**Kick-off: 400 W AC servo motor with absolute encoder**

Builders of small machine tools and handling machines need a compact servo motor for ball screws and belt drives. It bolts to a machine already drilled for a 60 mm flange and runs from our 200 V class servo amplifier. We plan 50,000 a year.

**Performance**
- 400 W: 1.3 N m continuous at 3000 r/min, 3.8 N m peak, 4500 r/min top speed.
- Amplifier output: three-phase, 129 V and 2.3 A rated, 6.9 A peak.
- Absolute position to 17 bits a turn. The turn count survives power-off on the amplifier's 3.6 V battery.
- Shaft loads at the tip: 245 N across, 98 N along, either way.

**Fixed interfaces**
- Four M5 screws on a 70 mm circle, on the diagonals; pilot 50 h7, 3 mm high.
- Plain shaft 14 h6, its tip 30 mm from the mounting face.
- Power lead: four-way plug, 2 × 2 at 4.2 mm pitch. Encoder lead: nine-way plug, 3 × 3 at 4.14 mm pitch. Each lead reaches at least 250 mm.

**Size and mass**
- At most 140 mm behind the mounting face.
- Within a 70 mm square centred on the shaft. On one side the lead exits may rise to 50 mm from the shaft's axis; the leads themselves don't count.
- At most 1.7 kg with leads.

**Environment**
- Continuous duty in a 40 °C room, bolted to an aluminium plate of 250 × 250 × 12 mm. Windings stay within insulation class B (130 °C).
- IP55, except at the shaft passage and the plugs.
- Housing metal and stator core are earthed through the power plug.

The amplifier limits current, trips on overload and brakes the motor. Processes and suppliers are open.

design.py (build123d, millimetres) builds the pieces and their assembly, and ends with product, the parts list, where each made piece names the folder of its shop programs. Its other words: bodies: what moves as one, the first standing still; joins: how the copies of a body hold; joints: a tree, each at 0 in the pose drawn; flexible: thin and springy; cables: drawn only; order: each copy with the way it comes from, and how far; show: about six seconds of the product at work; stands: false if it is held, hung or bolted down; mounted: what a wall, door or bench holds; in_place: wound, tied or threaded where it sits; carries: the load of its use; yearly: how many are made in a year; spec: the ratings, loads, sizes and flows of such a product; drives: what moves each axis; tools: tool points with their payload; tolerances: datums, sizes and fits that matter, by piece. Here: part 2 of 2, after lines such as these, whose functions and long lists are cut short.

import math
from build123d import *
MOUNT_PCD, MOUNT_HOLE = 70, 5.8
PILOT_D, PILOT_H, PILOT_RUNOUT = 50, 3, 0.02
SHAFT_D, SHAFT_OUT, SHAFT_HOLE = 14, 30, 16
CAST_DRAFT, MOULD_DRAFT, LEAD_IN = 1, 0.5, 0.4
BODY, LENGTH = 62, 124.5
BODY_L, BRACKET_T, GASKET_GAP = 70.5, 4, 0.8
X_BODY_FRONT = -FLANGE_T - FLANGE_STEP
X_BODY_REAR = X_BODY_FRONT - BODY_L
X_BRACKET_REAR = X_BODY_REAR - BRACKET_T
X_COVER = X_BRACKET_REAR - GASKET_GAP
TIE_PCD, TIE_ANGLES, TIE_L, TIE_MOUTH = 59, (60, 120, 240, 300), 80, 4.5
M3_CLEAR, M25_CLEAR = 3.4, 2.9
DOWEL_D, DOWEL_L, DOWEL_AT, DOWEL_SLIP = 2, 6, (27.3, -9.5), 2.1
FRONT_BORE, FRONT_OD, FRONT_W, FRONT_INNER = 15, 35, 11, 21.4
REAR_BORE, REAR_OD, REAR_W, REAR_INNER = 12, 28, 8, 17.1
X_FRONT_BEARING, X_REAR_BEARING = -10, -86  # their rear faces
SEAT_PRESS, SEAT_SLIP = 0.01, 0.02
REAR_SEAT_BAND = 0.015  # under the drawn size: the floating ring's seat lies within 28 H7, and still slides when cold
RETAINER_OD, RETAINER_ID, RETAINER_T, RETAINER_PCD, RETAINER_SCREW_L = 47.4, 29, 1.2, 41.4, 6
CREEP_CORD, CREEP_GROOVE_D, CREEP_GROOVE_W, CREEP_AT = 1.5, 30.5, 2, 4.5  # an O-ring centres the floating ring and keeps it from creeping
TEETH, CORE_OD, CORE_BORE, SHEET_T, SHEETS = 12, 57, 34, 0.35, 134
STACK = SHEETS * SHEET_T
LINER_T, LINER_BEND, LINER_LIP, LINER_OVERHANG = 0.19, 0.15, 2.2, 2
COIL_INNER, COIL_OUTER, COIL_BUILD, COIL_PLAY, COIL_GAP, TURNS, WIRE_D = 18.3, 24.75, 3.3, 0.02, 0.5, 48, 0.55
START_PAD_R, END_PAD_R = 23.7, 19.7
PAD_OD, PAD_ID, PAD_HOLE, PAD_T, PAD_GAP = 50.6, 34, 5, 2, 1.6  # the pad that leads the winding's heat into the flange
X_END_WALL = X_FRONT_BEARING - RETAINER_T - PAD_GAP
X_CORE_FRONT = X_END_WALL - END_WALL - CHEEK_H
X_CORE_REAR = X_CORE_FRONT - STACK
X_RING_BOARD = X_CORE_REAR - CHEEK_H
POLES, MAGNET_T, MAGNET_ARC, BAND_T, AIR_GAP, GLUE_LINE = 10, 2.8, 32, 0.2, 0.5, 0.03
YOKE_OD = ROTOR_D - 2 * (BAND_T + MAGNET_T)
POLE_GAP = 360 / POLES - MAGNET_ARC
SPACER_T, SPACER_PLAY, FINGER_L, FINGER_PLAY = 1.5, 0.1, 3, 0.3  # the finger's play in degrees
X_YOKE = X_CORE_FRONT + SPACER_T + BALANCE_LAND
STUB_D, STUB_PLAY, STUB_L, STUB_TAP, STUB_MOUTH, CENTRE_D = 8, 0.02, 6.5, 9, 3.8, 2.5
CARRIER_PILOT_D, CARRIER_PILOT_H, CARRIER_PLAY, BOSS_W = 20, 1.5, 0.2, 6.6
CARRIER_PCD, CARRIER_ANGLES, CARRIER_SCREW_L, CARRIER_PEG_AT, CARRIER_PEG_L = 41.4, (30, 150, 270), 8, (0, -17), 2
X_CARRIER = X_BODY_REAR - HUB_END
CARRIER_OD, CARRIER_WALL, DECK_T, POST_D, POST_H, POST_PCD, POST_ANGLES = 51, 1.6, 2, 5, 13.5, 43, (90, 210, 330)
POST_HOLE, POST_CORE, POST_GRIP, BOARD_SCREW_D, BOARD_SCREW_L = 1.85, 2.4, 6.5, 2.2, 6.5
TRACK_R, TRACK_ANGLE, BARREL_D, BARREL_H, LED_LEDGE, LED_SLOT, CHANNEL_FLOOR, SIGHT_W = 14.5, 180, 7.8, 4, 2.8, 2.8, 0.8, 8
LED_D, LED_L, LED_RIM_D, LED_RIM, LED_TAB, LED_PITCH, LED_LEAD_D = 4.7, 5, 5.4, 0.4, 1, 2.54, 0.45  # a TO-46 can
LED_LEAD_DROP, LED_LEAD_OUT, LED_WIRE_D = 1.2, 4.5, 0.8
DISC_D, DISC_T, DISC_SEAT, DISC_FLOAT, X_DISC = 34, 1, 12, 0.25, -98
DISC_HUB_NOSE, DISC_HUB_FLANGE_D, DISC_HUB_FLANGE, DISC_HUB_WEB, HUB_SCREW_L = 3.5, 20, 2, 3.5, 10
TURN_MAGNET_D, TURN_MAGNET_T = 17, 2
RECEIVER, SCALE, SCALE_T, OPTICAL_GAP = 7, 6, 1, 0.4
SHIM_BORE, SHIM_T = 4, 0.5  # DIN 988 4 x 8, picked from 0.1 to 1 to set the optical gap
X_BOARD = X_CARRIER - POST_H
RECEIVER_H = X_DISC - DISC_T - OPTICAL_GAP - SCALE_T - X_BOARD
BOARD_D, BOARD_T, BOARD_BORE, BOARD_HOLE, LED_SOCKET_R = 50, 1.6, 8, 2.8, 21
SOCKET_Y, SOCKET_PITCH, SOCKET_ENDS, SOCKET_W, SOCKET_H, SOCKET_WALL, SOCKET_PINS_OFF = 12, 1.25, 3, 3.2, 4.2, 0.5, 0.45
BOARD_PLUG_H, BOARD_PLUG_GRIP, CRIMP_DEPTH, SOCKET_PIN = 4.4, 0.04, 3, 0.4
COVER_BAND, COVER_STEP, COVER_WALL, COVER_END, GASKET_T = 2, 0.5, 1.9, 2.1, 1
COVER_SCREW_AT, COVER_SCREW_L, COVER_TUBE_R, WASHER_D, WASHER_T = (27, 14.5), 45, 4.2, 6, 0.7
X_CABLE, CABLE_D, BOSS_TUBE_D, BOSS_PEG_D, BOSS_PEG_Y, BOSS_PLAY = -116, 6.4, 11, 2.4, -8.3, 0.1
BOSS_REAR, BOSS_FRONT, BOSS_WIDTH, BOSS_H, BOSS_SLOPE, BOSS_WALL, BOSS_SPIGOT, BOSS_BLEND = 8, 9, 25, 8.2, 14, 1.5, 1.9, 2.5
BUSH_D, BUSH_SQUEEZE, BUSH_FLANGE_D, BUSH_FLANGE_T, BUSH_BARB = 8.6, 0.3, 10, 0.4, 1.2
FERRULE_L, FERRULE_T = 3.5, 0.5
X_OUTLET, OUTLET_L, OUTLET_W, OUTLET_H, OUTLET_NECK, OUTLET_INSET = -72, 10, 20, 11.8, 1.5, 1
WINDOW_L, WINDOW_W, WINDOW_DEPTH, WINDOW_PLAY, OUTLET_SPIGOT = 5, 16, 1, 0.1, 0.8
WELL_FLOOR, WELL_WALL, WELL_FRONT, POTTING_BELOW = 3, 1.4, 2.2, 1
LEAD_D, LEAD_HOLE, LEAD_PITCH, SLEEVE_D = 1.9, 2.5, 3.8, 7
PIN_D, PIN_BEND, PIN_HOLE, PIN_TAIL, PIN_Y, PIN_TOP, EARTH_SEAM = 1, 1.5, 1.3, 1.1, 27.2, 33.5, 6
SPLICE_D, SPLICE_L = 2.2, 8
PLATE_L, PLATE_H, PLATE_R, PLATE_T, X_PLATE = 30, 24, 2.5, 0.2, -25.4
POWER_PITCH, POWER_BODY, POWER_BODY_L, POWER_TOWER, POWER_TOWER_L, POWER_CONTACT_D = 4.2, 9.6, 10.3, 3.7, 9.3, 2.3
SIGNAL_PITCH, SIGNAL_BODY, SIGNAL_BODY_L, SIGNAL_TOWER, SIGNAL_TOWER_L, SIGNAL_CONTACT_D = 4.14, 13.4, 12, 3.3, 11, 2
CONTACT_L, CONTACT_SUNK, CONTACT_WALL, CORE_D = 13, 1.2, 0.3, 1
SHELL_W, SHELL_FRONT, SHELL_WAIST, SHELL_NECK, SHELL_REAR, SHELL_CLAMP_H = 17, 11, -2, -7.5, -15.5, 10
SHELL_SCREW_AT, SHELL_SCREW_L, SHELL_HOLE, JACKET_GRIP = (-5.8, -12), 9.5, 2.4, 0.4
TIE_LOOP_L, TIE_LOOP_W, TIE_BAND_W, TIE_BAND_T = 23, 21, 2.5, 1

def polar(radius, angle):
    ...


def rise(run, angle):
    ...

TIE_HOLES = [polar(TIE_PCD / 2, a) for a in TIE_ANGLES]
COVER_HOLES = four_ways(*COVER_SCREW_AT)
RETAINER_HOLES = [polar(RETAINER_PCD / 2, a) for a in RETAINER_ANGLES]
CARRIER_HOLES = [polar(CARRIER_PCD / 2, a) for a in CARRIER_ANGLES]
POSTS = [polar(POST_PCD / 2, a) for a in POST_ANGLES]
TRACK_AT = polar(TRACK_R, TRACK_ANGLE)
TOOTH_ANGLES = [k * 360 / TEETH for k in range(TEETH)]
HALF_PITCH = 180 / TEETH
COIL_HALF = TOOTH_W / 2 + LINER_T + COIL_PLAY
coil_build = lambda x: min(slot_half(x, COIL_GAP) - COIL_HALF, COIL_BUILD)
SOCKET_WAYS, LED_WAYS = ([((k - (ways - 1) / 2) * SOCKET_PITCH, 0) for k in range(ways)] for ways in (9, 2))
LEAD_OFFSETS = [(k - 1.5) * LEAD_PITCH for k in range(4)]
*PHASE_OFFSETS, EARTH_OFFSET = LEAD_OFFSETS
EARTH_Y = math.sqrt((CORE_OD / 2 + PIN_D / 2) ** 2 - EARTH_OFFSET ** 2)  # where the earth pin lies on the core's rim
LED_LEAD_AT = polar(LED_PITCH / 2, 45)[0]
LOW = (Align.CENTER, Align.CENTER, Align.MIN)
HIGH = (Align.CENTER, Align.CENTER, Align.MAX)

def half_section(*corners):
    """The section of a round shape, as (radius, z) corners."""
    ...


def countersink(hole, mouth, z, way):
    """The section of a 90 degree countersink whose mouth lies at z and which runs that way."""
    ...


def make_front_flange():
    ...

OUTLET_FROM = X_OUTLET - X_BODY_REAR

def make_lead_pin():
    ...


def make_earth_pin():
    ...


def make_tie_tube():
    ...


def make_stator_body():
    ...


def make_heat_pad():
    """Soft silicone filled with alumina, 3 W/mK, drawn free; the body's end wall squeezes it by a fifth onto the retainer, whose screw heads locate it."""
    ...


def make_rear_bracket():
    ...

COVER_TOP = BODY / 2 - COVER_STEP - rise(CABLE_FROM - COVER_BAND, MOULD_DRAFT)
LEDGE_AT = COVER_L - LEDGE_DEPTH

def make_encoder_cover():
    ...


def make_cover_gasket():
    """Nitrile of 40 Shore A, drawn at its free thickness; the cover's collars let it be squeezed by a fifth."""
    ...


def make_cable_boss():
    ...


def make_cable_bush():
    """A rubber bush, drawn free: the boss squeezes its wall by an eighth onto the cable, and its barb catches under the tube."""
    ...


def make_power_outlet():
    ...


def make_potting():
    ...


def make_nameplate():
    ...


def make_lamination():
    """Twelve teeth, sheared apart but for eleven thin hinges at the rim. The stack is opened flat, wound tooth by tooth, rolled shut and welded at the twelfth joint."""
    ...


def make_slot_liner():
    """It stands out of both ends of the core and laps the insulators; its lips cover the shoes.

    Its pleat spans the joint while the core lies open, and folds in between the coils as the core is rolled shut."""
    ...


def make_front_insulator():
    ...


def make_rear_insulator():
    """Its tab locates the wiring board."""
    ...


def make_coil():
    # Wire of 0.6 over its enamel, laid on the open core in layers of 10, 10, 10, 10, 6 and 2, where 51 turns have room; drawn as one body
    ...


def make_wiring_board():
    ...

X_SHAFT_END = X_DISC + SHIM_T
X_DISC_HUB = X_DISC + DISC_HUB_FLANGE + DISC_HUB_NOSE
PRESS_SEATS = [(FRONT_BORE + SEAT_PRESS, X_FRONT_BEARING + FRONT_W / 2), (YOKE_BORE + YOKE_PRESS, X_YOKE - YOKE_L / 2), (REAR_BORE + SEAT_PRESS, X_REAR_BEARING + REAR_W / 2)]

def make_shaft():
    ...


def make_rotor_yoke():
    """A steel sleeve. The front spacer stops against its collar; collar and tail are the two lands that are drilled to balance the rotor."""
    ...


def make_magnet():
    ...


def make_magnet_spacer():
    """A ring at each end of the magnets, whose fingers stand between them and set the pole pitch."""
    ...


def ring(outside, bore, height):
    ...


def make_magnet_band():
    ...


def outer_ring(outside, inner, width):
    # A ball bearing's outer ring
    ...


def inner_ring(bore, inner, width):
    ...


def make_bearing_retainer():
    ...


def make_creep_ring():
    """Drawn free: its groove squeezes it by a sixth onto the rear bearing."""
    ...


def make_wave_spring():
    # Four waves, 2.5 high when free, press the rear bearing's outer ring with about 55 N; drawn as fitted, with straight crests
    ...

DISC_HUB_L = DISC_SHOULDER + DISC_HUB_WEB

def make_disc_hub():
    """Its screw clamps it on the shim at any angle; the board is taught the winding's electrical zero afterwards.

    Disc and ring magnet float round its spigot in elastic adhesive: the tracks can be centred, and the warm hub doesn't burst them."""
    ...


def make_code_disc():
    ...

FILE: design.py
def make_optical_carrier():
    """A cup round the disc, with the LED's barrel on its deck and three posts for the board."""
    with BuildPart() as carrier:
        with BuildSketch():
            Circle(CARRIER_OD / 2)
        extrude(amount=POST_H - 0.5, taper=1)
        with BuildSketch(Plane.XY.offset(POST_H)):
            Circle(CARRIER_OD / 2 - CARRIER_WALL + 0.2)
        extrude(amount=DECK_T - POST_H, taper=1, mode=Mode.SUBTRACT)
        with BuildSketch(Plane.XY.offset(DECK_T)):
            with PolarLocations(POST_PCD / 2, 3, start_angle=POST_ANGLES[0]):
                Circle(POST_D / 2)
                Rectangle(3.2, POST_D, align=(Align.MIN, Align.CENTER))
        extrude(amount=POST_H - DECK_T, taper=1)
        with BuildSketch(Plane.XY.offset(DECK_T)):
            with Locations(TRACK_AT):
                Circle(BARREL_D / 2)
        extrude(amount=BARREL_H, taper=1)
        with BuildSketch(Plane.XY.offset(LED_LEDGE)):  # the TO-46 can's rim stands on this ledge
            with Locations(TRACK_AT):
                Circle(LED_RIM_D / 2 + 0.1)
        extrude(amount=BARREL_H, taper=-1, mode=Mode.SUBTRACT)
        with BuildSketch(Plane.XY.offset(CHANNEL_FLOOR)):  # a channel takes its tab, and its leads from under it to the rim
            with Locations(polar(TRACK_R - LED_SLOT / 2, TRACK_ANGLE)):
                Rectangle(CARRIER_OD / 2, LED_SLOT, rotation=TRACK_ANGLE, align=(Align.MIN, Align.CENTER))
        extrude(amount=DECK_T + BARREL_H, taper=-1, mode=Mode.SUBTRACT)
        with BuildSketch(Plane.XY.offset(DECK_T)):  # a window in the wall, through which the optical gap is gauged
            with Locations(polar(CARRIER_OD / 2, TRACK_ANGLE)):
                Rectangle(4 * CARRIER_WALL, SIGHT_W, rotation=TRACK_ANGLE)
        extrude(amount=POST_H, taper=-1, mode=Mode.SUBTRACT)
        Hole(CARRIER_PILOT_D / 2)
        revolve(countersink(CARRIER_PILOT_D, CARRIER_PILOT_D + 2 * LEAD_IN, 0, 1), Axis.Z, mode=Mode.SUBTRACT)
        with Locations(*CARRIER_HOLES):
            Cylinder(M3_CLEAR / 2, DECK_T, align=LOW, mode=Mode.SUBTRACT)
        with Locations(*POSTS):
            Cone(POST_CORE / 2 + 0.1, POST_CORE / 2, POST_H - POST_GRIP, align=LOW, mode=Mode.SUBTRACT)
            Cylinder(POST_HOLE / 2, POST_H, align=LOW, mode=Mode.SUBTRACT)
        with Locations(CARRIER_PEG_AT):
            Cone((DOWEL_SLIP - CARRIER_PLAY) / 2 - 0.1, (DOWEL_SLIP - CARRIER_PLAY) / 2, CARRIER_PEG_L, align=HIGH)
    return carrier.part


def make_encoder_led():
    """An infrared LED in a TO-46 can with a collimating lens; both leads leave its base and are bent toward the tab."""
    with BuildPart() as led:
        Cylinder(LED_D / 2, LED_L, align=LOW)
        fillet(led.edges().group_by(Axis.Z)[-1], 1.6)
        Cylinder(LED_RIM_D / 2, LED_RIM, align=LOW)
        Box(LED_RIM_D / 2 + LED_TAB, LED_TAB, LED_RIM, align=(Align.MIN, Align.CENTER, Align.MIN))
        for at in (LED_LEAD_AT, -LED_LEAD_AT):
            with BuildLine() as lead:
                FilletPolyline((at, at, 0), (at, at, -LED_LEAD_DROP), (LED_LEAD_OUT, at, -LED_LEAD_DROP), radius=0.7)
            with BuildSketch():
                with Locations((at, at)):
                    Circle(LED_LEAD_D / 2)
            sweep(path=lead.line)
    return led.part


def block(length, width, height):
    with BuildPart() as part:
        Box(length, width, height, align=LOW)
    return part.part


def make_encoder_board():
    with BuildPart() as board:
        add(ring(BOARD_D, BOARD_BORE, BOARD_T))
        with Locations(*POSTS):
            Hole(BOARD_HOLE / 2)
    return board.part


def socket_sizes(ways):
    """A header's length and the width of its key."""
    length = (len(ways) - 1) * SOCKET_PITCH + SOCKET_ENDS
    return length, min(3, length / 3)


def make_board_socket(ways=SOCKET_WAYS):
    """A shrouded header of 1.25 pitch; the window in one wall keys the plug."""
    length, key = socket_sizes(ways)
    with BuildPart() as socket:
        Box(length, SOCKET_W, SOCKET_H, align=LOW)
        with Locations((0, 0, SOCKET_H)):
            Box(length - 2 * SOCKET_WALL, SOCKET_W - 2 * SOCKET_WALL, SOCKET_H - 1, align=HIGH, mode=Mode.SUBTRACT)
        with Locations((0, SOCKET_W / 2, SOCKET_H)):
            Box(key, 2, SOCKET_H - 1, align=HIGH, mode=Mode.SUBTRACT)
        with Locations(*ways):
            Box(SOCKET_PIN, SOCKET_PIN, SOCKET_H, align=LOW, mode=Mode.SUBTRACT)
    return socket.part


def make_board_plug(ways=SOCKET_WAYS):
    length, key = socket_sizes(ways)
    with BuildPart() as plug:
        Box(length - 2 * SOCKET_WALL + BOARD_PLUG_GRIP, SOCKET_W - 2 * SOCKET_WALL + BOARD_PLUG_GRIP, BOARD_PLUG_H, align=LOW)
        with Locations((0, SOCKET_W / 2 - SOCKET_WALL, 0)):
            Box(key - 0.2, 2 * SOCKET_WALL, BOARD_PLUG_H, align=LOW)
        with Locations(*[(x, y, BOARD_PLUG_H) for x, y in ways]):  # each core meets its pin; the crimp contact between them is left out
            Box(CORE_D, CORE_D, CRIMP_DEPTH, align=HIGH, mode=Mode.SUBTRACT)
            Box(SOCKET_PIN, SOCKET_PIN, BOARD_PLUG_H, align=HIGH, mode=Mode.SUBTRACT)
    return plug.part


# ======================================================================== plugs
def grid(pitch, count):
    return [((i - (count - 1) / 2) * pitch, (j - (count - 1) / 2) * pitch) for j in range(count) for i in range(count)]


POWER_WAYS, SIGNAL_WAYS = grid(POWER_PITCH, 2), grid(SIGNAL_PITCH, 3)
SIGNAL_USED = [k for k in range(9) if k != 5]  # way 6 stays empty


def plug_housing(ways, body, body_l, tower, tower_l, contact):
    """A block with one tower a contact; some towers have two cut corners, which keys the plug."""
    with BuildPart() as housing:
        with BuildSketch():
            RectangleRounded(body, body, 0.5)
        extrude(amount=body_l)
        for k, way in enumerate(ways):
            with BuildSketch(Plane.XY.offset(body_l)) as section:
                with Locations(way):
                    Rectangle(tower, tower)
                if k % 3 == (0 if len(ways) > 4 else k // 2 + 1):
                    chamfer(section.vertices().group_by(Axis.Y)[0], 0.8)
            extrude(amount=tower_l)
        with Locations(*ways):
            Hole(contact / 2)
    return housing.part


def make_power_plug():
    top = POWER_BODY / 2
    with BuildPart() as plug:
        add(plug_housing(POWER_WAYS, POWER_BODY, POWER_BODY_L, POWER_TOWER, POWER_TOWER_L, POWER_CONTACT_D))
        with BuildSketch(Plane.YZ):  # the latch: thumb pad, root and hook
            Polygon((top, 7), (top + 1.8, 7), (top + 2.6, 1), (top + 4, 1), (top + 3.2, 9), (top + 3.2, 17), (top + 2.2, 18), (top + 0.9, 16), (top + 0.9, 15.2),
                    (top + 2, 15.2), (top + 2, 9.5), (top, 9.5), align=None)
        extrude(amount=1.8, both=True)
    return plug.part


def make_encoder_plug():
    with BuildPart() as plug:
        add(plug_housing(SIGNAL_WAYS, SIGNAL_BODY, SIGNAL_BODY_L, SIGNAL_TOWER, SIGNAL_TOWER_L, SIGNAL_CONTACT_D))
        with BuildSketch():  # the rim that the shell grips
            Rectangle(SIGNAL_BODY + 1.2, SIGNAL_BODY + 1.2)
            Rectangle(SIGNAL_BODY - 1, SIGNAL_BODY - 1, mode=Mode.SUBTRACT)
        extrude(amount=1.5)
        edge = -SIGNAL_BODY / 2
        with BuildSketch(Plane.XZ):  # the latch
            Polygon((edge + 0.5, SIGNAL_BODY_L - 0.8), (edge - 1.6, SIGNAL_BODY_L - 0.8), (edge - 1.6, 16), (edge - 0.8, 17), (edge + 0.4, 15.5), (edge - 0.5, 15.5),
                    (edge - 0.5, SIGNAL_BODY_L), (edge + 0.5, SIGNAL_BODY_L), align=None)
        extrude(amount=1.8, both=True)
    return plug.part


def make_clamp_shell():
    """One of two like halves round the encoder plug; each takes one screw's head and the other's thread."""
    x, z = SHELL_SCREW_AT
    with BuildPart() as shell:
        with BuildSketch(Plane.YZ):
            Polygon((0, SHELL_REAR), (SHELL_CLAMP_H / 2, SHELL_REAR), (SHELL_CLAMP_H / 2, SHELL_NECK), (SHELL_W / 2, SHELL_WAIST), (SHELL_W / 2, SHELL_FRONT),
                    (0, SHELL_FRONT), align=None)
        extrude(amount=SHELL_W / 2, both=True)
        fillet([e for e in shell.edges().filter_by(Axis.Z) if e.center().Y > SHELL_W / 2 - 0.01], 0.8)
        with Locations((0, SHELL_W / 2, 5.5)):
            Box(11, 1.6, 9)
        with Locations((0, SHELL_W / 2, -0.8)):
            Box(11, 1.6, 1.2)
        Box(SIGNAL_BODY, SIGNAL_BODY, SHELL_FRONT, align=LOW, mode=Mode.SUBTRACT)
        Box(SIGNAL_BODY + 1.2, SIGNAL_BODY + 1.2, 1.5, align=LOW, mode=Mode.SUBTRACT)
        with BuildSketch():
            RectangleRounded(SIGNAL_BODY - 1, SIGNAL_BODY - 1, 1)
        with BuildSketch(Plane.XY.offset(SHELL_NECK)):
            RectangleRounded(CABLE_D + 0.4, CABLE_D + 0.4, 1)
        loft(mode=Mode.SUBTRACT)
        Cylinder((CABLE_D - JACKET_GRIP) / 2, -SHELL_REAR, align=HIGH, mode=Mode.SUBTRACT)
        with BuildSketch(Plane.XZ):
            with Locations((x, z)):
                Circle(SHELL_HOLE / 2)
            with Locations((-x, z)):
                Circle(POST_HOLE / 2 - 0.05)
        extrude(amount=-SHELL_W, mode=Mode.SUBTRACT)
    return shell.part


def make_contact(d):
    with BuildPart() as contact:
        add(ring(d, d - 2 * CONTACT_WALL, CONTACT_L))
        with Locations((0, 0, CONTACT_L / 3)):
            Cylinder(d / 2, CONTACT_L / 4, align=LOW)
    return contact.part


def make_cable_tie():
    with BuildPart() as tie:
        with BuildSketch():
            SlotOverall(TIE_LOOP_L, TIE_LOOP_W)
            with Locations((0, TIE_LOOP_W / 2 + 1)):
                Rectangle(4.5, 3.5)
            SlotOverall(TIE_LOOP_L - 2 * TIE_BAND_T, TIE_LOOP_W - 2 * TIE_BAND_T, mode=Mode.SUBTRACT)
        extrude(amount=TIE_BAND_W / 2, both=True)
    return tie.part


def make_cable_stop():
    # A flanged ferrule, crimped on the encoder cable under the bush, takes a pull off the cores
    bore = (CABLE_D - JACKET_GRIP) / 2
    with BuildPart() as stop:
        revolve(half_section((bore, 0), (BUSH_FLANGE_D / 2, 0), (BUSH_FLANGE_D / 2, -FERRULE_T), (bore + FERRULE_T, -FERRULE_T), (bore + FERRULE_T, -FERRULE_L),
                             (bore, -FERRULE_L)), Axis.Z)
    return stop.part


# ======================================================================== standard screws and pins, to their sizes
def screw(d, length, head_d, head_h, dome, socket):
    """The head stands on z = 0; socket is the hexagon's size across flats, or 0 for a cross recess."""
    with BuildPart() as part:
        Cylinder(head_d / 2, head_h, align=LOW)
        fillet(part.edges().group_by(Axis.Z)[-1], dome)
        Cylinder(d / 2, length, align=HIGH)
        chamfer(part.edges().group_by(Axis.Z)[0], d / 8)
        with BuildSketch(Plane.XY.offset(head_h)):
            if socket:
                RegularPolygon(socket / 2, 6, major_radius=False)
            else:
                Rectangle(d, d / 4)
                Rectangle(d / 4, d)
        extrude(amount=-head_h * 0.55, mode=Mode.SUBTRACT)
    return part.part


def make_sems_screw(length):
    """An M3 pan head screw with a captive lock washer."""
    with BuildPart() as part:
        with Locations((0, 0, WASHER_T)):
            add(screw(3, length, 5.6, 2.4, 0.9, 0))
        Cylinder(WASHER_D / 2, WASHER_T, align=LOW)
    return part.part


def make_dowel():
    with BuildPart() as dowel:
        Cylinder(DOWEL_D / 2, DOWEL_L, align=LOW)
        chamfer(dowel.edges().filter_by(GeomType.CIRCLE), 0.2)
    return dowel.part


# ======================================================================== places
AXIS_Z = BODY / 2


def forward(x):
    """On the motor's axis at x, with z toward the shaft's tip."""
    return Location(Plane((x, 0, AXIS_Z), x_dir=(0, 1, 0), z_dir=(1, 0, 0)))


def rearward(x):
    return forward(x) * Rot(0, 180, 0)


def point(place, *xyz):
    return (place * Pos(*xyz)).position


X_LEDGE = X_COVER - LEDGE_AT
X_BOARD_TOP = X_BOARD - BOARD_T
OUTLET = Location((X_OUTLET, 0, BODY - rise(OUTLET_FROM, MOULD_DRAFT)), (0, MOULD_DRAFT, 0))
BOSS = Location((X_CABLE, 0, AXIS_Z + COVER_TOP), (0, -MOULD_DRAFT, 0))
NAMEPLATE = Pos(X_PLATE, rise(X_PLATE - X_BODY_REAR, MOULD_DRAFT) - BODY / 2, AXIS_Z) * Rot(0, 0, MOULD_DRAFT) * Rot(90, 0, 0)
SPLICES = [Pos(X_OUTLET, y, BODY - WINDOW_DEPTH) for y in LEAD_OFFSETS]
SOCKET = rearward(X_BOARD_TOP) * Pos(0, SOCKET_Y)
LED = rearward(X_CARRIER - LED_LEDGE) * Rot(0, 0, TRACK_ANGLE) * Pos(TRACK_R, 0)
LED_SOCKET = rearward(X_BOARD_TOP) * Pos(*polar(LED_SOCKET_R, TRACK_ANGLE)) * Rot(0, 0, TRACK_ANGLE - 90)
RECEIVER_PLACE = rearward(X_BOARD) * Pos(*TRACK_AT) * Rot(180, 0, 0)
# The tied leads hold their plugs above the motor
POWER_PLUG = Location(Plane((-14, -72.5, 97.7), x_dir=(-0.79, -0.48, -0.41), z_dir=(0.47, -0.87, -0.12))) * Rot(0, 0, 180)
ENCODER_PLUG = Location(Plane((-19.9, -25.4, 110.7), x_dir=(0.57, 0.49, -0.66), z_dir=(0.79, -0.545, 0.285)))
TIE = Location(Plane((-42.5, 1, 95.5), x_dir=(0.55, 0.36, -0.75), z_dir=(0.81, -0.43, 0.39)))
SHELLS = [ENCODER_PLUG, ENCODER_PLUG * Rot(0, 0, 180)]

if __name__ == "__main__":
    lamination, liner, coil, magnet, dowel, shell = make_lamination(), make_slot_liner(), make_coil(), make_magnet(), make_dowel(), make_clamp_shell()
    front_insulator, rear_insulator = make_front_insulator(), make_rear_insulator()
    power_contact, signal_contact = make_contact(POWER_CONTACT_D), make_contact(SIGNAL_CONTACT_D)
    tie_bolt, hub_screw = screw(3, TIE_L, 5.5, 3, 0.3, 2.5), screw(3, HUB_SCREW_L, 5.5, 3, 0.3, 2.5)
    cover_screw, tie_tube, spacer = make_sems_screw(COVER_SCREW_L), make_tie_tube(), make_magnet_spacer()
    lead_pin, splice = make_lead_pin(), ring(SPLICE_D, PIN_D, SPLICE_L)
    socket_pin = block(SOCKET_PIN, SOCKET_PIN, 1 + BOARD_PLUG_H - CRIMP_DEPTH)  # without its tail through the board
    carrier_screw = screw(3, CARRIER_SCREW_L, 5.6, 2.4, 1.3, 0)
    retainer_screw = screw(2.5, RETAINER_SCREW_L, 4.7, 1.3, 1, 1.5)
    board_screw, shell_screw = (screw(BOARD_SCREW_D, length, 4.2, 1.8, 0.8, 0) for length in (BOARD_SCREW_L, SHELL_SCREW_L))
    assembly = Compound(children=[
        forward(0) * make_front_flange(),  # Front flange-1
        forward(X_BODY_REAR) * make_stator_body(),  # Stator body-1
        rearward(X_BODY_REAR) * make_rear_bracket(),  # Rear bracket-1
        *[rearward(X_BRACKET_REAR) * Pos(*at) * tie_bolt for at in TIE_HOLES],  # Tie bolt
        *[forward(x - DOWEL_L / 2) * Pos(*DOWEL_AT) * dowel for x in (X_BODY_FRONT, X_BODY_REAR)],  # Dowel
        NAMEPLATE * make_nameplate(),  # Nameplate-1
        *[forward(X_CORE_REAR + k * SHEET_T) * lamination for k in range(SHEETS)],  # Lamination
        *[forward(X_BODY_REAR) * Pos(*at) * tie_tube for at in TIE_HOLES],  # Tie tube
        *[forward(X_CORE_REAR - LINER_OVERHANG) * Rot(0, 0, a + HALF_PITCH) * liner for a in TOOTH_ANGLES],  # Slot liner
        *[forward(X_CORE_FRONT) * Rot(0, 0, a) * front_insulator for a in TOOTH_ANGLES],  # Front insulator
        *[rearward(X_CORE_REAR) * Rot(0, 0, 180 - a) * rear_insulator for a in TOOTH_ANGLES],  # Rear insulator
        *[forward(X_CORE_REAR + STACK / 2) * Rot(0, 0, a) * coil for a in TOOTH_ANGLES],  # Coil
        rearward(X_RING_BOARD) * make_wiring_board(),  # Wiring board-1
        *[Pos(X_OUTLET, y, AXIS_Z + PIN_Y) * lead_pin for y in PHASE_OFFSETS],  # Lead pin
        Pos(X_OUTLET, EARTH_OFFSET, AXIS_Z + EARTH_Y) * make_earth_pin(),  # Earth pin-1
        *[place * splice for place in SPLICES],  # Lead splice
        OUTLET * make_power_outlet(),  # Power outlet-1
        OUTLET * make_potting(),  # Potting-1
        forward(0) * make_shaft(),  # Shaft-1
        rearward(X_YOKE) * make_rotor_yoke(),  # Rotor yoke-1
        *[rearward(X_CORE_FRONT) * Rot(0, 0, k * 360 / POLES + POLE_GAP / 2) * magnet for k in range(POLES)],  # Magnet
        *[place * spacer for place in (rearward(X_CORE_FRONT + SPACER_T), forward(X_CORE_REAR - SPACER_T))],  # Magnet spacer
        rearward(X_CORE_FRONT) * make_magnet_band(),  # Magnet band-1
        forward(X_FRONT_BEARING) * inner_ring(FRONT_BORE, FRONT_INNER, FRONT_W),  # Front bearing inner-1
        forward(X_FRONT_BEARING) * outer_ring(FRONT_OD, FRONT_INNER, FRONT_W),  # Front bearing outer-1
        forward(X_REAR_BEARING) * inner_ring(REAR_BORE, REAR_INNER, REAR_W),  # Rear bearing inner-1
        forward(X_REAR_BEARING) * outer_ring(REAR_OD, REAR_INNER, REAR_W),  # Rear bearing outer-1
        rearward(X_FRONT_BEARING) * make_bearing_retainer(),  # Bearing retainer-1
        *[rearward(X_FRONT_BEARING - RETAINER_T) * Pos(*at) * retainer_screw for at in RETAINER_HOLES],  # Retainer screw
        rearward(X_END_WALL + (PAD_T + PAD_GAP) / 2) * make_heat_pad(),  # Heat pad-1
        rearward(X_REAR_BEARING) * make_wave_spring(),  # Wave spring-1
        rearward(X_BODY_REAR - CREEP_AT) * make_creep_ring(),  # Bearing O-ring-1
        rearward(X_CARRIER) * make_optical_carrier(),  # Optical carrier-1
        *[rearward(X_CARRIER - DECK_T) * Pos(*at) * carrier_screw for at in CARRIER_HOLES],  # Carrier screw
        LED * make_encoder_led(),  # Encoder LED-1
        rearward(X_SHAFT_END) * ring(STUB_D - 0.1, SHIM_BORE, SHIM_T),  # Gap shim-1
        rearward(X_DISC_HUB) * make_disc_hub(),  # Disc hub-1
        rearward(X_DISC) * make_code_disc(),  # Code disc-1
        rearward(X_DISC - DISC_T) * ring(TURN_MAGNET_D, DISC_SEAT, TURN_MAGNET_T),  # Turn magnet-1
        rearward(X_DISC_HUB - DISC_HUB_L) * hub_screw,  # Hub screw-1
        rearward(X_BOARD) * make_encoder_board(),  # Encoder board-1
        RECEIVER_PLACE * block(RECEIVER, RECEIVER, RECEIVER_H),  # Receiver array-1
        RECEIVER_PLACE * Pos(0, 0, RECEIVER_H) * block(SCALE, SCALE, SCALE_T),  # Fixed scale-1
        SOCKET * make_board_socket(),  # Board socket-1
        *[SOCKET * Pos(*way) * socket_pin for way in SOCKET_WAYS],  # Socket pin
        SOCKET * Pos(0, 0, 1) * make_board_plug(),  # Board plug-1
        LED_SOCKET * make_board_socket(LED_WAYS),  # LED socket-1
        *[LED_SOCKET * Pos(*way) * socket_pin for way in LED_WAYS],  # LED socket pin
        LED_SOCKET * Pos(0, 0, 1) * make_board_plug(LED_WAYS),  # LED plug-1
        *[rearward(X_BOARD_TOP) * Pos(*at) * board_screw for at in POSTS],  # Board screw
        rearward(X_BRACKET_REAR + (GASKET_T - GASKET_GAP) / 2) * make_cover_gasket(),  # Cover gasket-1
        rearward(X_COVER) * make_encoder_cover(),  # Encoder cover-1
        *[rearward(X_LEDGE) * Pos(*at) * cover_screw for at in COVER_HOLES],  # Cover screw
        BOSS * make_cable_boss(),  # Cable boss-1
        BOSS * Pos(0, 0, BOSS_H) * make_cable_bush(),  # Cable bush-1
        BOSS * Pos(0, 0, -BOSS_SPIGOT - BUSH_BARB) * make_cable_stop(),  # Cable stop-1
        POWER_PLUG * make_power_plug(),  # Power plug-1
        *[POWER_PLUG * Pos(*way, POWER_BODY_L + POWER_TOWER_L - CONTACT_SUNK - CONTACT_L) * power_contact for way in POWER_WAYS],  # Power contact
        ENCODER_PLUG * make_encoder_plug(),  # Encoder plug-1
        *[ENCODER_PLUG * Pos(*SIGNAL_WAYS[k], SIGNAL_BODY_L + SIGNAL_TOWER_L - 3 * CONTACT_SUNK - CONTACT_L) * signal_contact for k in SIGNAL_USED],  # Signal contact
        *[place * shell for place in SHELLS],  # Clamp shell
        *[place * Pos(SHELL_SCREW_AT[0], SHELL_CLAMP_H / 2, SHELL_SCREW_AT[1]) * Rot(-90, 0, 0) * shell_screw for place in SHELLS],  # Shell screw
        TIE * make_cable_tie(),  # Cable tie-1
    ])


# ======================================================================== leads
def run(*points):
    """Places along a lead as (point, direction); where a point comes alone, its neighbours give the direction."""
    spots = [Vector(p[0] if len(tuple(p)) == 2 else p) for p in points]
    ways = []
    for k, p in enumerate(points):
        steps = [(b - a).normalized() for a, b in zip(spots[max(k - 1, 0):k + 1], spots[max(k, 1):k + 2])]
        ways.append(Vector(p[1]).normalized() if len(tuple(p)) == 2 else sum(steps, Vector()).normalized())
    return list(zip(spots, ways))


def along(place, *xyz, way=1):
    """A point of a placed piece, with the piece's z as the direction."""
    return point(place, *xyz), Plane(place).z_dir * way


def inside(path, side, up):
    """A wire's places in a sleeve that follows path."""
    places = []
    for spot, way in path:
        across = Vector(0, 1, 0) if way.Z > 0.95 else Vector(0, 0, 1).cross(way).normalized()
        places.append((spot + across * side + way.cross(across) * up, way))
    return places


def cable(d, finish, *points):
    return {"d": d, "finish": finish, "through": [["stator", [round(v, 2) for v in spot], [round(v, 3) for v in way]] for spot, way in run(*points)]}


UP, DOWN, FRONT, REAR = (0, 0, 1), (0, 0, -1), (1, 0, 0), (-1, 0, 0)
SLEEVE = run(((-55, 2, 87), (1, -0.1, 0.2)), (-36, 0.5, 89), (-13, -4, 85.5), (4, -4.5, 79.5), (16, 1.5, 72.5), (20, 16, 67), (12, 33, 64), (-5, 39, 67), (-24, 31, 76),
             (-40, 19, 87.5), (-39.5, -0.5, 98.5), (-33.5, -23, 95.5), along(POWER_PLUG, 0, 0, -14))
JACKET = run(((X_CABLE, 0, 54), UP), ((X_CABLE, 0, 68), UP), (-108, 0, 81), (-86, -0.5, 88.5), (-50, -4.5, 91.5), (-18.5, -6.5, 94), (0, -3, 95), (10, 6, 92), (11, 20, 88.5),
             (3, 34, 85.5), (-13, 41, 84), (-33, 36, 87), (-45, 21, 92.5), (-47.5, 3, 102.5), along(ENCODER_PLUG, 0, 0, SHELL_REAR - 3), along(ENCODER_PLUG, 0, 0, SHELL_NECK + 1))
CONTACT_FROM = POWER_BODY_L + POWER_TOWER_L - CONTACT_SUNK - CONTACT_L, SIGNAL_BODY_L + SIGNAL_TOWER_L - 3 * CONTACT_SUNK - CONTACT_L


def power_wire(finish, hole, side, up, way):
    """From its splice through the potting and the sleeve to its contact in the plug."""
    outlet = along(SPLICES[hole], 0, 0, SPLICE_L), along(OUTLET, 0, LEAD_OFFSETS[hole], OUTLET_H - POTTING_BELOW)
    return cable(LEAD_D, finish, *outlet, *inside(SLEEVE, side, up), *[along(POWER_PLUG, *POWER_WAYS[way], z) for z in (-1, CONTACT_FROM[0])])


def signal_wire(k, finish):
    """From the board's plug, down and up again in a loop that lets the cover come off, and through the jacket to its contact."""
    x, y = SIGNAL_WAYS[k]
    start, way = along(SOCKET, *SOCKET_WAYS[k], 1 + BOARD_PLUG_H)
    bend, low = 3.5 * CORE_D, AXIS_Z - 17
    down, up = start.X - bend, start.X - 3 * bend
    loop = [((down, start.Y, start.Z - bend), DOWN), ((down, start.Y, low), DOWN), ((down - bend, start.Y, low - bend), way), ((up, start.Y, low), UP), ((up, start.Y, start.Z - bend), UP)]
    return cable(CORE_D, finish, (start - way * CRIMP_DEPTH, way), (start, way), *loop, *inside(JACKET, x / 3, y / 3),
                 *[along(ENCODER_PLUG, x, y, z) for z in (0, CONTACT_FROM[1] + CONTACT_L / 3)])


def coil_end(angle, radius):
    """From the flank of a coil into its pad on the wiring board."""
    x = polar(radius, HALF_PITCH)[0]
    flank = point(rearward(X_CORE_REAR) * Rot(0, 0, angle), x, COIL_HALF + coil_build(x), LINER_OVERHANG)
    return cable(WIRE_D, "copper", (flank, REAR), along(rearward(X_RING_BOARD), *polar(radius, angle + HALF_PITCH), 0))


def led_lead(k, finish):
    """From the LED's lead along the channel, round the board's rim and into its plug."""
    top, way = along(LED_SOCKET, *LED_WAYS[k], 1 + BOARD_PLUG_H)
    side, out, rim = math.copysign(LED_LEAD_AT, -LED_WAYS[k][0]), Plane(LED).x_dir, CARRIER_OD / 2 + LED_WIRE_D
    bend = (rim - LED_SOCKET_R) / 2
    channel = [(point(LED, x, side, -LED_LEAD_DROP), out) for x in (LED_LEAD_OUT, rim - TRACK_R - bend)]
    return cable(LED_WIRE_D, finish, *channel, along(LED, rim - TRACK_R, side, bend - LED_LEAD_DROP), (top + out * 2 * bend, way), (top + (out + way) * bend, -out),
                 (top, -way), (top - way * CRIMP_DEPTH, -way))


def copies(name, count):
    return [f"{name}-{k + 1}" for k in range(count)]


def put(what, way=None, travel=30):
    what = [what] if isinstance(what, str) else what
    return {"put": what, "from": list(way), "travel": travel} if way else {"put": what}


LAMINATIONS, LINERS, MAGNETS, COILS = copies("Lamination", SHEETS), copies("Slot liner", TEETH), copies("Magnet", POLES), copies("Coil", TEETH)
FRONT_INSULATORS, REAR_INSULATORS = copies("Front insulator", TEETH), copies("Rear insulator", TEETH)
POWER_UNIT = "Mini-Fit 5557-04R plug with four crimp contacts, 600 V 9 A"
TUBES, LEAD_PINS, SPACERS = copies("Tie tube", 4), copies("Lead pin", 3), copies("Magnet spacer", 2)
LED_SOCKET_UNIT = "PicoBlade 53047-0210 header, 2 ways, 1 A"
SOCKET_UNIT = "PicoBlade 53047-0910 header, 9 ways, 1 A"
SIGNAL_UNIT = "Mini MATE-N-LOK 1-172169-9 plug with eight crimp contacts"
# The bearings' larger clearance leaves room for the press fit and for a shaft that runs warmer than the flange
FRONT_BEARING, REAR_BEARING = (f"BEARING {size} 2Z C3, shielded ball bearing with polyurea grease" for size in (6202, 6001))

product = {
    "name": "AC servo motor, 400 W, 60 mm flange",
    "yearly": 50000,
    "pieces": {
        "Front flange": {"folder": "front_flange", "material": "aluminium A380", "finish": "aluminium"},
        "Stator body": {"folder": "stator_body", "material": "bakelite", "finish": "#2a2d30 plastic"},
        "Rear bracket": {"folder": "rear_bracket", "material": "aluminium A380", "finish": "black paint"},
        "Nameplate": {"folder": "nameplate", "material": "PET", "finish": "#dfe5e6 plastic"},
        "Lamination": {"folder": "lamination", "material": "electrical steel M270-35A", "finish": "steel"},
        "Tie tube": {"folder": "tie_tube", "material": "mild steel S235", "finish": "steel"},
        "Slot liner": {"bought": f"creased slot liner, polyester film {LINER_T}, class B", "material": "PET", "finish": "white plastic", "grams": 0.36},
        "Front insulator": {"folder": "front_insulator", "material": "PBT-GF30 V0", "finish": "#e6dfc8 plastic"},
        "Rear insulator": {"folder": "rear_insulator", "material": "PBT-GF30 V0", "finish": "#e6dfc8 plastic"},
        "Coil": {"bought": f"enamelled copper winding wire {WIRE_D}, class F, {TURNS} turns", "material": "copper", "finish": "copper", "grams": 12.4},
        "Wiring board": {"folder": "wiring_board", "material": "FR4"},
        "Lead pin": {"folder": "lead_pin", "material": "brass C260", "finish": "tin"},
        "Earth pin": {"folder": "earth_pin", "material": "cold-heading steel C10C", "finish": "steel"},
        "Lead splice": {"bought": f"bare crimp butt splice for 0.75 mm2, {SPLICE_D} x {SPLICE_L}", "material": "copper", "finish": "tin", "grams": 0.2},
        "Heat pad": {"folder": "heat_pad", "material": "silicone", "finish": "#8fa3b5 rubber"},
        "Power outlet": {"folder": "power_outlet", "material": "PBT-GF30 V0", "finish": "#1d1f22 plastic"},
        "Potting": {"bought": "epoxy potting resin", "material": "resin", "finish": "black plastic", "grams": 1},
        "Shaft": {"folder": "shaft", "material": "steel C45", "finish": "steel"},
        "Rotor yoke": {"folder": "rotor_yoke", "material": "steel C45", "finish": "steel"},
        "Magnet": {"bought": f"NdFeB arc magnet N45SH, {MAGNET_T} thick on a diameter of {YOKE_OD:g}, {STACK:g} long, {MAGNET_ARC} degrees", "material": "steel", "finish": "nickel",
                   "grams": 8.2},
        "Magnet spacer": {"folder": "magnet_spacer", "material": "PBT-GF30 V0", "finish": "#e6dfc8 plastic"},
        "Magnet band": {"bought": "aramid roving in epoxy resin", "material": "resin", "finish": "#c9a632 plastic", "grams": 1.3},
        "Front bearing inner": {"bought": FRONT_BEARING, "material": "bearing steel 100Cr6", "finish": "steel"},
        "Front bearing outer": {"bought": FRONT_BEARING, "material": "bearing steel 100Cr6", "finish": "steel"},
        "Rear bearing inner": {"bought": REAR_BEARING, "material": "bearing steel 100Cr6", "finish": "steel"},
        "Rear bearing outer": {"bought": REAR_BEARING, "material": "bearing steel 100Cr6", "finish": "steel"},
        "Bearing retainer": {"folder": "bearing_retainer", "material": "steel DC01", "finish": "zinc steel"},
        "Wave spring": {"bought": "wave spring washer 27.5 x 22 x 0.3 for a 28 bore, free height 2.5", "material": "spring steel", "finish": "blackened steel", "grams": 0.5, "flexible": True},
        "Bearing O-ring": {"bought": f"ORING {REAR_OD}x{CREEP_CORD}", "material": "rubber FKM"},
        "Optical carrier": {"folder": "optical_carrier", "material": "PPS-GF40", "finish": "#3b3b3d plastic"},
        "Encoder LED": {"bought": "infrared LED 850 nm 20 mA with collimating lens, TO-46", "material": "glass", "finish": "gold", "grams": 0.3},
        "Gap shim": {"bought": f"shim ring DIN 988 {SHIM_BORE} x {STUB_D} x {SHIM_T}", "material": "steel", "finish": "steel", "grams": 0.14},
        "Disc hub": {"folder": "disc_hub", "material": "aluminium 6061-T6", "finish": "aluminium"},
        "Code disc": {"bought": "glass code disc 34 x 12 x 1, chrome tracks, 512 lines and absolute code", "material": "glass", "finish": "chrome", "grams": 2},
        "Turn magnet": {"bought": "ferrite ring magnet 17 x 12 x 2, two poles", "material": "ferrite", "finish": "dark grey plastic", "grams": 1.1},
        "Encoder board": {"folder": "encoder_board", "material": "FR4"},
        "Receiver array": {"bought": "photodiode array sensor for encoders, 5 V, 7 x 7", "material": "ceramic", "finish": "dark grey plastic", "grams": 0.4},
        "Fixed scale": {"bought": "glass reticle 6 x 6 x 1", "material": "glass", "finish": "clear", "grams": 0.1},
        "Board socket": {"bought": SOCKET_UNIT, "material": "PA6", "finish": "#efe8d6 plastic", "grams": 0.2},
        "Socket pin": {"bought": SOCKET_UNIT, "material": "phosphor bronze", "finish": "tin", "grams": 0.004},
        "Board plug": {"bought": "PicoBlade 51021-0900 plug, 9 ways, 1 A", "material": "PA6", "finish": "white plastic", "grams": 0.2},
        "LED socket": {"bought": LED_SOCKET_UNIT, "material": "PA6", "finish": "#efe8d6 plastic", "grams": 0.06},
        "LED socket pin": {"bought": LED_SOCKET_UNIT, "material": "phosphor bronze", "finish": "tin", "grams": 0.004},
        "LED plug": {"bought": "PicoBlade 51021-0200 plug, 2 ways, 1 A", "material": "PA6", "finish": "white plastic", "grams": 0.05},
        "Cover gasket": {"folder": "cover_gasket", "material": "rubber NBR", "finish": "black rubber"},
        "Encoder cover": {"folder": "encoder_cover", "material": "PC V0", "finish": "#141318 plastic"},
        "Cable boss": {"folder": "cable_boss", "material": "PC V0", "finish": "#141318 plastic"},
        "Cable bush": {"bought": "rubber cable grommet for 6.4 cable, 8.6 hole", "material": "rubber NBR", "finish": "black rubber", "grams": 0.4},
        "Cable stop": {"bought": "flanged crimp ferrule for 6.4 cable", "material": "brass C260", "finish": "tin", "grams": 0.5},
        "Power plug": {"bought": POWER_UNIT, "material": "PA6", "finish": "#ece6d3 plastic", "grams": 1.4},
        "Power contact": {"bought": POWER_UNIT, "material": "brass C260", "finish": "brass", "grams": 0.2},
        "Encoder plug": {"bought": SIGNAL_UNIT, "material": "PA6", "finish": "black plastic", "grams": 2.8},
        "Signal contact": {"bought": SIGNAL_UNIT, "material": "brass C260", "finish": "brass", "grams": 0.15},
        "Clamp shell": {"bought": "cable clamp shell half MTI-0002 for a 9-way plug", "material": "PA6", "finish": "black plastic", "grams": 1.7},
        "Cable tie": {"bought": "cable tie 2.5 x 100", "material": "PA6", "finish": "#d9dedd plastic", "grams": 0.25},
        "Tie bolt": {"bought": f"long socket cap screw M3 x {TIE_L}, class 8.8, with a locking and sealing patch", "material": "steel", "finish": "blackened steel", "grams": 4.9,
                     "threads": [{"male": True, "d": 3, "pitch": 0.5, "from": [0, 0, 18 - TIE_L], "to": [0, 0, -TIE_L]}]},
        "Hub screw": {"bought": f"ISO4762 M3x{HUB_SCREW_L}"},
        "Cover screw": {"bought": f"pan head sems screw M3 x {COVER_SCREW_L} with captive spring washer", "material": "steel", "finish": "zinc steel", "grams": 2.9,
                        "threads": [{"male": True, "d": 3, "pitch": 0.5, "from": [0, 0, 25 - COVER_SCREW_L], "to": [0, 0, WASHER_T - COVER_SCREW_L]}]},
        "Carrier screw": {"bought": f"ISO7045 M3x{CARRIER_SCREW_L}"},
        "Retainer screw": {"bought": f"ISO7380 M2.5x{RETAINER_SCREW_L}"},
        "Board screw": {"bought": f"TAPPING {BOARD_SCREW_D}x{BOARD_SCREW_L}"},
        "Shell screw": {"bought": f"TAPPING {BOARD_SCREW_D}x{SHELL_SCREW_L}", "finish": "zinc steel"},
        "Dowel": {"bought": f"ISO2338 {DOWEL_D}x{DOWEL_L}"},
    },
    "bodies": {
        "stator": ["Front flange-1"],
        "rotor": ["Shaft-1", "Rotor yoke-1", *MAGNETS, *SPACERS, "Magnet band-1", "Front bearing inner-1", "Rear bearing inner-1", "Gap shim-1", "Disc hub-1", "Code disc-1",
                  "Turn magnet-1", "Hub screw-1"],
    },
    "joins": [
        *[[a, b, "weld"] for a, b in zip(LAMINATIONS, LAMINATIONS[1:])],  # a laser seam behind each tooth, and one at the closing joint
        *[[name, sheet, "weld"] for name in TUBES for sheet in (LAMINATIONS[0], LAMINATIONS[-1])], ["Earth pin-1", LAMINATIONS[0], "weld"],
        *[[name, "Wiring board-1", "solder"] for name in LEAD_PINS],
        *[[name, pin, "crimp"] for name, pin in zip(copies("Lead splice", 4), (*LEAD_PINS, "Earth pin-1"))],
        *[[name, under, "tie"] for insulators in (FRONT_INSULATORS, REAR_INSULATORS) for name, under in zip(COILS, insulators)],
        # The resin also fills the slots and binds coils and liners
        *[["Stator body-1", name, "overmould"] for name in (*LAMINATIONS, *FRONT_INSULATORS, *REAR_INSULATORS, *TUBES, *LEAD_PINS, "Earth pin-1", "Wiring board-1")],
        ["Power outlet-1", "Stator body-1", "glue"], ["Potting-1", "Power outlet-1", "glue"], ["Nameplate-1", "Stator body-1", "glue"],
        ["Dowel-1", "Front flange-1", "press"], ["Dowel-2", "Rear bracket-1", "press"],
        ["Rotor yoke-1", "Shaft-1", "press"], ["Front bearing inner-1", "Shaft-1", "press"], ["Rear bearing inner-1", "Shaft-1", "press"],
        *[[name, "Rotor yoke-1", "glue"] for name in (*MAGNETS, *SPACERS)], *[["Magnet band-1", name, "glue"] for name in MAGNETS],
        ["Front bearing outer-1", "Front flange-1", "glue"],  # retaining compound: the ring can't creep, or shift the disc toward its scale
        ["Code disc-1", "Disc hub-1", "glue"], ["Turn magnet-1", "Code disc-1", "glue"], ["Gap shim-1", "Disc hub-1", "glue"],
        ["Encoder LED-1", "Optical carrier-1", "glue"],
        ["Receiver array-1", "Encoder board-1", "solder"], ["Fixed scale-1", "Receiver array-1", "glue"],
        ["Board socket-1", "Encoder board-1", "solder"], ["LED socket-1", "Encoder board-1", "solder"],  # by their pins
        ["Board plug-1", "Board socket-1", "press"], ["LED plug-1", "LED socket-1", "press"],  # held by the headers' friction locks, they pull out by hand
        ["Cable boss-1", "Encoder cover-1", "glue"], ["Cable bush-1", "Cable boss-1", "press"],
        *[[name, "Encoder plug-1", "clamp"] for name in copies("Clamp shell", 2)],
    ],
    "joints": [{"name": "shaft", "type": "hinge", "on": "stator", "moves": "rotor", "at": [0, 0, AXIS_Z], "axis": list(FRONT)}],
    # Four coils in series a phase, 1.7 ohms, in star, winding factor 0.933. With the magnets at 100 C they give 1.36 N m at 2.3 A and 3.9 N m at 6.9 A,
    # of which iron and bearings take 0.04. Cogging, 60 times a turn, is 0.01 N m from peak to peak.
    # At the rated load copper and iron lose 36 and 8 W. Pad, tubes and resin lead that off at 1.5 K/W to a mounting plate of 250 x 250 x 12 and the air:
    # in a room of 40 C the winding reaches 105 C, within class B, and the encoder board 75 C.
    "drives": [{"joint": "shaft", "by": ["Coil-1", "Magnet-1"], "rated": 1.3, "peak": 3.8, "speed": 3000 * 6, "brake": False}],
    "tools": [{"on": "Shaft-1", "at": [SHAFT_OUT, 0, AXIS_Z], "payload_kg": 25}],
    # Rail 1: the amplifier's three-phase output, 129 V, 2.3 A rated, 6.9 A peak. Power plug (9 A a way), wires of 19 AWG: 1 U red, 2 V white, 3 W black,
    #   by splices and lead pins to the wiring board, which links four coils a phase and makes the star point. 4 earth, green-yellow, to the pin welded on the core.
    # Rail 2: 5 V, 0.2 A from the amplifier. Encoder plug: 7 supply, 8 ground, 9 shield, 1 and 2 request pair, 4 and 5 data pair, to the encoder board's socket.
    #   The board feeds the LED by a two-way plug and reads the receiver array and the two turn sensors.
    # Rail 3: 3.6 V, 20 uA from the amplifier's battery on way 3; it keeps the turn count.
    # Four steel tubes, welded to the core, carry earth on: the tie bolts clamp flange and bracket on their ends, metal on metal.
    # There is no fuse, brake, fan or stop button: the amplifier, in its own cabinet, limits the current, trips on overload, and cuts and brakes the motor.
    "cables": [
        cable(SLEEVE_D, "black rubber", *SLEEVE),
        power_wire("white plastic", 0, -1, 1, 1),
        power_wire("black plastic", 1, -1, -1, 2),
        power_wire("red plastic", 2, 1, 1, 0),
        power_wire("#5c9e2f plastic", 3, 1, -1, 3),
        cable(CABLE_D, "#1c1d21 plastic", *JACKET),
        *[signal_wire(k, f"{colour} plastic") for k, colour in zip(SIGNAL_USED, ("blue", "white", "orange", "yellow", "brown", "red", "black", "grey"))],
        *[coil_end(angle, radius) for angle in TOOTH_ANGLES for radius in (START_PAD_R, END_PAD_R)],
        led_lead(0, "red plastic"), led_lead(1, "black plastic"),
    ],
    "order": [
        put(LAMINATIONS[0]),
        *[put(name, FRONT, 10) for name in LAMINATIONS[1:]],
        put(TUBES, FRONT, 70), put("Earth pin-1", UP, 10),  # a jig holds them for the laser
        # The next steps are done on the core opened flat; it is then rolled shut on a mandrel and its last joint is welded. It is drawn shut throughout
        put(LINERS, FRONT, 60),
        *[put(FRONT_INSULATORS[k::2], FRONT, 14) for k in (0, 1)],  # their pegs locate them, and the winding fixture holds them
        *[put(REAR_INSULATORS[k::2], REAR, 14) for k in (0, 1)],
        *[{"put": COILS[k::2], "in_place": "wound"} for k in (0, 1)],
        {"group": "wiring", "steps": [put("Wiring board-1"), put(LEAD_PINS, FRONT, 8)]},
        put("@wiring", REAR, 14),  # the coils' ends are soldered, and the stator is flash tested
        put("Stator body-1", FRONT, 70),  # it isn't slid on: it is moulded round the wound stator and turned with it inside
        put(copies("Lead splice", 4), UP, 10),  # they come on the power wires, and are crimped on the pins in the open
        put("Power outlet-1", UP, 14),  # down the wires
        {"put": ["Potting-1"], "in_place": "poured"},
        {"group": "flange", "steps": [put("Front flange-1"), put("Dowel-1", REAR, 12)]},
        {"group": "rotor", "steps": [
            put("Shaft-1"),
            put("Rotor yoke-1", REAR, 90),
            put(SPACERS[0], REAR, 85),
            *[put(MAGNETS[k::2], REAR, 85) for k in (0, 1)],  # not yet magnetised
            put(SPACERS[1], REAR, 40),
            {"put": ["Magnet band-1"], "in_place": "wound"},  # cured; then balanced to G2.5, 1 g mm a plane, by drilling the yoke's two lands, cleaned and magnetised
            put("Bearing retainer-1", FRONT, 48),
            put(["Front bearing inner-1", "Front bearing outer-1"], FRONT, 45),
            put(["Rear bearing inner-1", "Rear bearing outer-1"], REAR, 25),
            put("@flange", FRONT, 45),
            put(copies("Retainer screw", 3), REAR, 12),  # with thread locker
            put("Heat pad-1", REAR, 90)]},
        put("@rotor", FRONT, 100),  # on a guide jig, with liquid sealant on the body's end face; the tubes' ends stay bare
        {"group": "bracket", "steps": [
            put("Rear bracket-1"), put("Dowel-2", FRONT, 12), put("Wave spring-1", FRONT, 15), put("Bearing O-ring-1", FRONT, 12)]},  # both in grease
        put("@bracket", REAR, 30),  # sealed likewise
        put(copies("Tie bolt", 4), REAR, TIE_L + 10),  # 0.6 N m
        {"group": "carrier", "steps": [put("Optical carrier-1"), put("Encoder LED-1", REAR, 16)]},  # the LED comes with its wires and plug
        put("@carrier", REAR, 16),
        put(copies("Carrier screw", 3), REAR, 25),  # with thread locker
        {"group": "hub", "steps": [put("Disc hub-1"), put("Gap shim-1", FRONT, 10)]},  # the shim is picked by the depth from the posts to the shaft's end
        put("@hub", REAR, 16),
        put("Hub screw-1", REAR, 18),  # with thread locker, 0.8 N m
        put("Code disc-1", REAR, 12),  # the shaft turns under a camera, the disc is nudged until its tracks run within 0.003, and the adhesive is cured by UV light
        put("Turn magnet-1", REAR, 10),
        {"group": "board", "steps": [put("Encoder board-1"), put(["Board socket-1", *copies("Socket pin", len(SOCKET_WAYS))], REAR, 10),
                                     put(["LED socket-1", *copies("LED socket pin", len(LED_WAYS))], REAR, 10),
                                     put("Receiver array-1", FRONT, 10), put("Fixed scale-1", FRONT, 10)]},
        put("@board", REAR, 12),
        put("LED plug-1", REAR, 10),
        put(copies("Board screw", 3), REAR, 14),  # the board is shifted, by up to 0.3 in its holes, for the best signals; the gap is gauged through the carrier's window
        put("Cover gasket-1", REAR, 35),
        put("Board plug-1", REAR, 10),  # it comes on its cable, which is threaded through the bush from inside
        {"group": "cover", "steps": [put("Encoder cover-1"), put("Cable boss-1", Plane(BOSS).z_dir, 12), put("Cable bush-1", Plane(BOSS).z_dir, 16),
                                     put("Cable stop-1", -Plane(BOSS).z_dir, 12)]},
        put("@cover", REAR, 40),
        put(copies("Cover screw", 4), REAR, COVER_SCREW_L + 8),  # 0.15 N m, until the collars seat
        put(["Power plug-1", *copies("Power contact", 4)], Plane(POWER_PLUG).z_dir, 25),
        put(["Encoder plug-1", *copies("Signal contact", 8)], Plane(ENCODER_PLUG).z_dir, 25),
        *[put(name, Plane(place).y_dir, 12) for name, place in zip(copies("Clamp shell", 2), SHELLS)],
        *[put(name, Plane(place).y_dir, 14) for name, place in zip(copies("Shell screw", 2), SHELLS)],
        put("Nameplate-1", [0, -1, 0], 10),
        {"put": ["Cable tie-1"], "in_place": "tied"},  # for shipping; the user cuts it off
    ],
    "show": [{"move": {"shaft": 90}, "seconds": 0.7}, {"move": {"shaft": 180}, "seconds": 0.7}, {"move": {"shaft": 1260}, "seconds": 2.6, "steady": True},
             {"move": {"shaft": 0}, "seconds": 2}],
    # Press fits alone hold the yoke and the bearings' inner rings, so their three seats are ground evenly about the drawn sizes
    # The output end takes the user's coupling and the pilot centres the motor; the rear bearing's seat guides the code disc
    "tolerances": {"Shaft": {"features": [*[{"at": [d / 2, 0, z], "size": "js5"} for d, z in PRESS_SEATS], {"at": [SHAFT_D / 2, 0, SHAFT_OUT / 2], "size": "h6"}]},
                   "Front flange": {"features": [{"at": [PILOT_D / 2, 0, PILOT_H / 2], "size": "h7", "position": PILOT_RUNOUT}]},
                   "Rear bracket": {"features": [{"at": [(REAR_OD + SEAT_SLIP) / 2, 0, CREEP_AT + side * CREEP_GROOVE_W], "size": [-REAR_SEAT_BAND, 0]} for side in (-1, 1)]}},
    "stands": False,
    "mounted": ["Front flange-1"],
    "carries": [{"on": ["Shaft-1"], "newtons": 245}],
    "spec": {
        "grams": 1450, "volts": 129, "watts": 400, "ip": 55,
        "mates": [["Front flange-1", f"PCD {MOUNT_PCD}"]],
        "loads": [{"on": "Shaft-1", "newtons": 245, "way": [0, 0, -1], "at": [SHAFT_OUT, 0, AXIS_Z]}, {"on": "Shaft-1", "newtons": 98, "way": list(REAR), "at": [SHAFT_OUT, 0, AXIS_Z]},
                  {"joint": "shaft", "newton_metres": 3.8}],
    },
}
